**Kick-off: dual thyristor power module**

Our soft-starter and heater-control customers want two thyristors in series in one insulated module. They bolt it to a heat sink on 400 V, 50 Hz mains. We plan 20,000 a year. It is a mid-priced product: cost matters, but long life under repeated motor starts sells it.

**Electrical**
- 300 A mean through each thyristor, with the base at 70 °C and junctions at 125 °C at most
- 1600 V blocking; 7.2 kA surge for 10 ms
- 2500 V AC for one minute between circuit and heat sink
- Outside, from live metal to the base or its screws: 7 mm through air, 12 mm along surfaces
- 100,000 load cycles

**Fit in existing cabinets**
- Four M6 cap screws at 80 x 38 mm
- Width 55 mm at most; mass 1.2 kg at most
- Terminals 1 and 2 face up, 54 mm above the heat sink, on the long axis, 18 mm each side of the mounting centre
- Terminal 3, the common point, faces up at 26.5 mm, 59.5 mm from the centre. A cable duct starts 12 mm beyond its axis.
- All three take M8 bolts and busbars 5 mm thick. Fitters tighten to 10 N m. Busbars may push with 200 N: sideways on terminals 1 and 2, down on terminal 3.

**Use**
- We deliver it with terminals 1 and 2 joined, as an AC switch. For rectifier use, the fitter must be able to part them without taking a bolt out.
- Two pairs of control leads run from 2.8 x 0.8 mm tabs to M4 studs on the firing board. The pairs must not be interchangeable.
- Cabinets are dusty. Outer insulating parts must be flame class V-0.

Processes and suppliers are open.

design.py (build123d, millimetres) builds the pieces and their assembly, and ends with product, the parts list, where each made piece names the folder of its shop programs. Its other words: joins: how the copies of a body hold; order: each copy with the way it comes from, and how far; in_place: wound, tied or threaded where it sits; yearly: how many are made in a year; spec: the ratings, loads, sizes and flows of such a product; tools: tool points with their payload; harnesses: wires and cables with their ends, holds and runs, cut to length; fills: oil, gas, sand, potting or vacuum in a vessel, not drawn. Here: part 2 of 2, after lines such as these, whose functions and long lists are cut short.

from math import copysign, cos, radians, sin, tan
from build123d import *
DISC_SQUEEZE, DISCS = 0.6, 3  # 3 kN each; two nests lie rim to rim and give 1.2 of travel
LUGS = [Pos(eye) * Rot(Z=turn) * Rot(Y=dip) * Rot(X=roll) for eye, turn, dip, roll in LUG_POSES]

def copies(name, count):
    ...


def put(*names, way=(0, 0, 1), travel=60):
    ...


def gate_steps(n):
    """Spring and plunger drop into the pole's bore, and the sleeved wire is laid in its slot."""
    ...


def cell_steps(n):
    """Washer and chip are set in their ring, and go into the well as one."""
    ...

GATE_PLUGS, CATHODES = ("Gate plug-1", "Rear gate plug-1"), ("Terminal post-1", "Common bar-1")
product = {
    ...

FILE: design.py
    "order": [
        {"put": ["Baseplate-1"]},
        put("Isolating plate-1"),
        {"group": "bar", "steps": [{"put": ["Common bar-1"]}, put("Cathode pin-2"), *gate_steps(2)]},
        put("@bar"),
        {"group": "frame", "steps": [{"put": ["Stack frame-1"]}, put(*copies("Control tab", 4))]},
        put("@frame"),
        *cell_steps(1),
        *cell_steps(2),
        {"group": "post", "steps": [{"put": ["Terminal post-1"]}, put("Cathode pin-1"), *gate_steps(1)]},
        put("@post"),
        put("Terminal post-2"),
        *[put(*copies(name, 2)) for name in ("Post sleeve", "Thrust insulator", "Thrust washer")],
        *[put(f"Disc spring-{2 * n + 1}", f"Disc spring-{2 * n + 2}") for n in range(2 * DISCS)],
        put("Clamp plate-1"),
        put(*copies("Clamp screw", 6)),
        put("Housing-1"),
        {"group": "support", "steps": [{"put": ["Terminal support-1"]}, put("Terminal nut-1")]},
        put("@support", way=(-1, 0, 0)),
        *[{"put": copies(name, 2), "in_place": "poured"} for name in ("Socket seal", "Post seal")],
        put("Label-1", way=(0, -1, 0)),
        put("Link-1"),
        *[put(*copies(name, 3)) for name in ("Plain washer", "Spring washer", "Terminal bolt")],
        # each lead gets its receptacle, lug and sleeve at the bench, and is plugged and coiled last
        *[step for n in (1, 2) for step in (
            {"group": f"plug {n}", "steps": [{"put": [GATE_PLUGS[n - 1]]}, put(f"Receptacle-{2 * n - 1}", f"Receptacle-{2 * n}")]},
            put(f"@plug {n}"))],
        *[put(f"{name}-{n + 1}", way=-Plane(at).x_dir, travel=20) for n, at in enumerate(LUGS) for name in ("Lug sleeve", "Ring lug")],
    ],
}
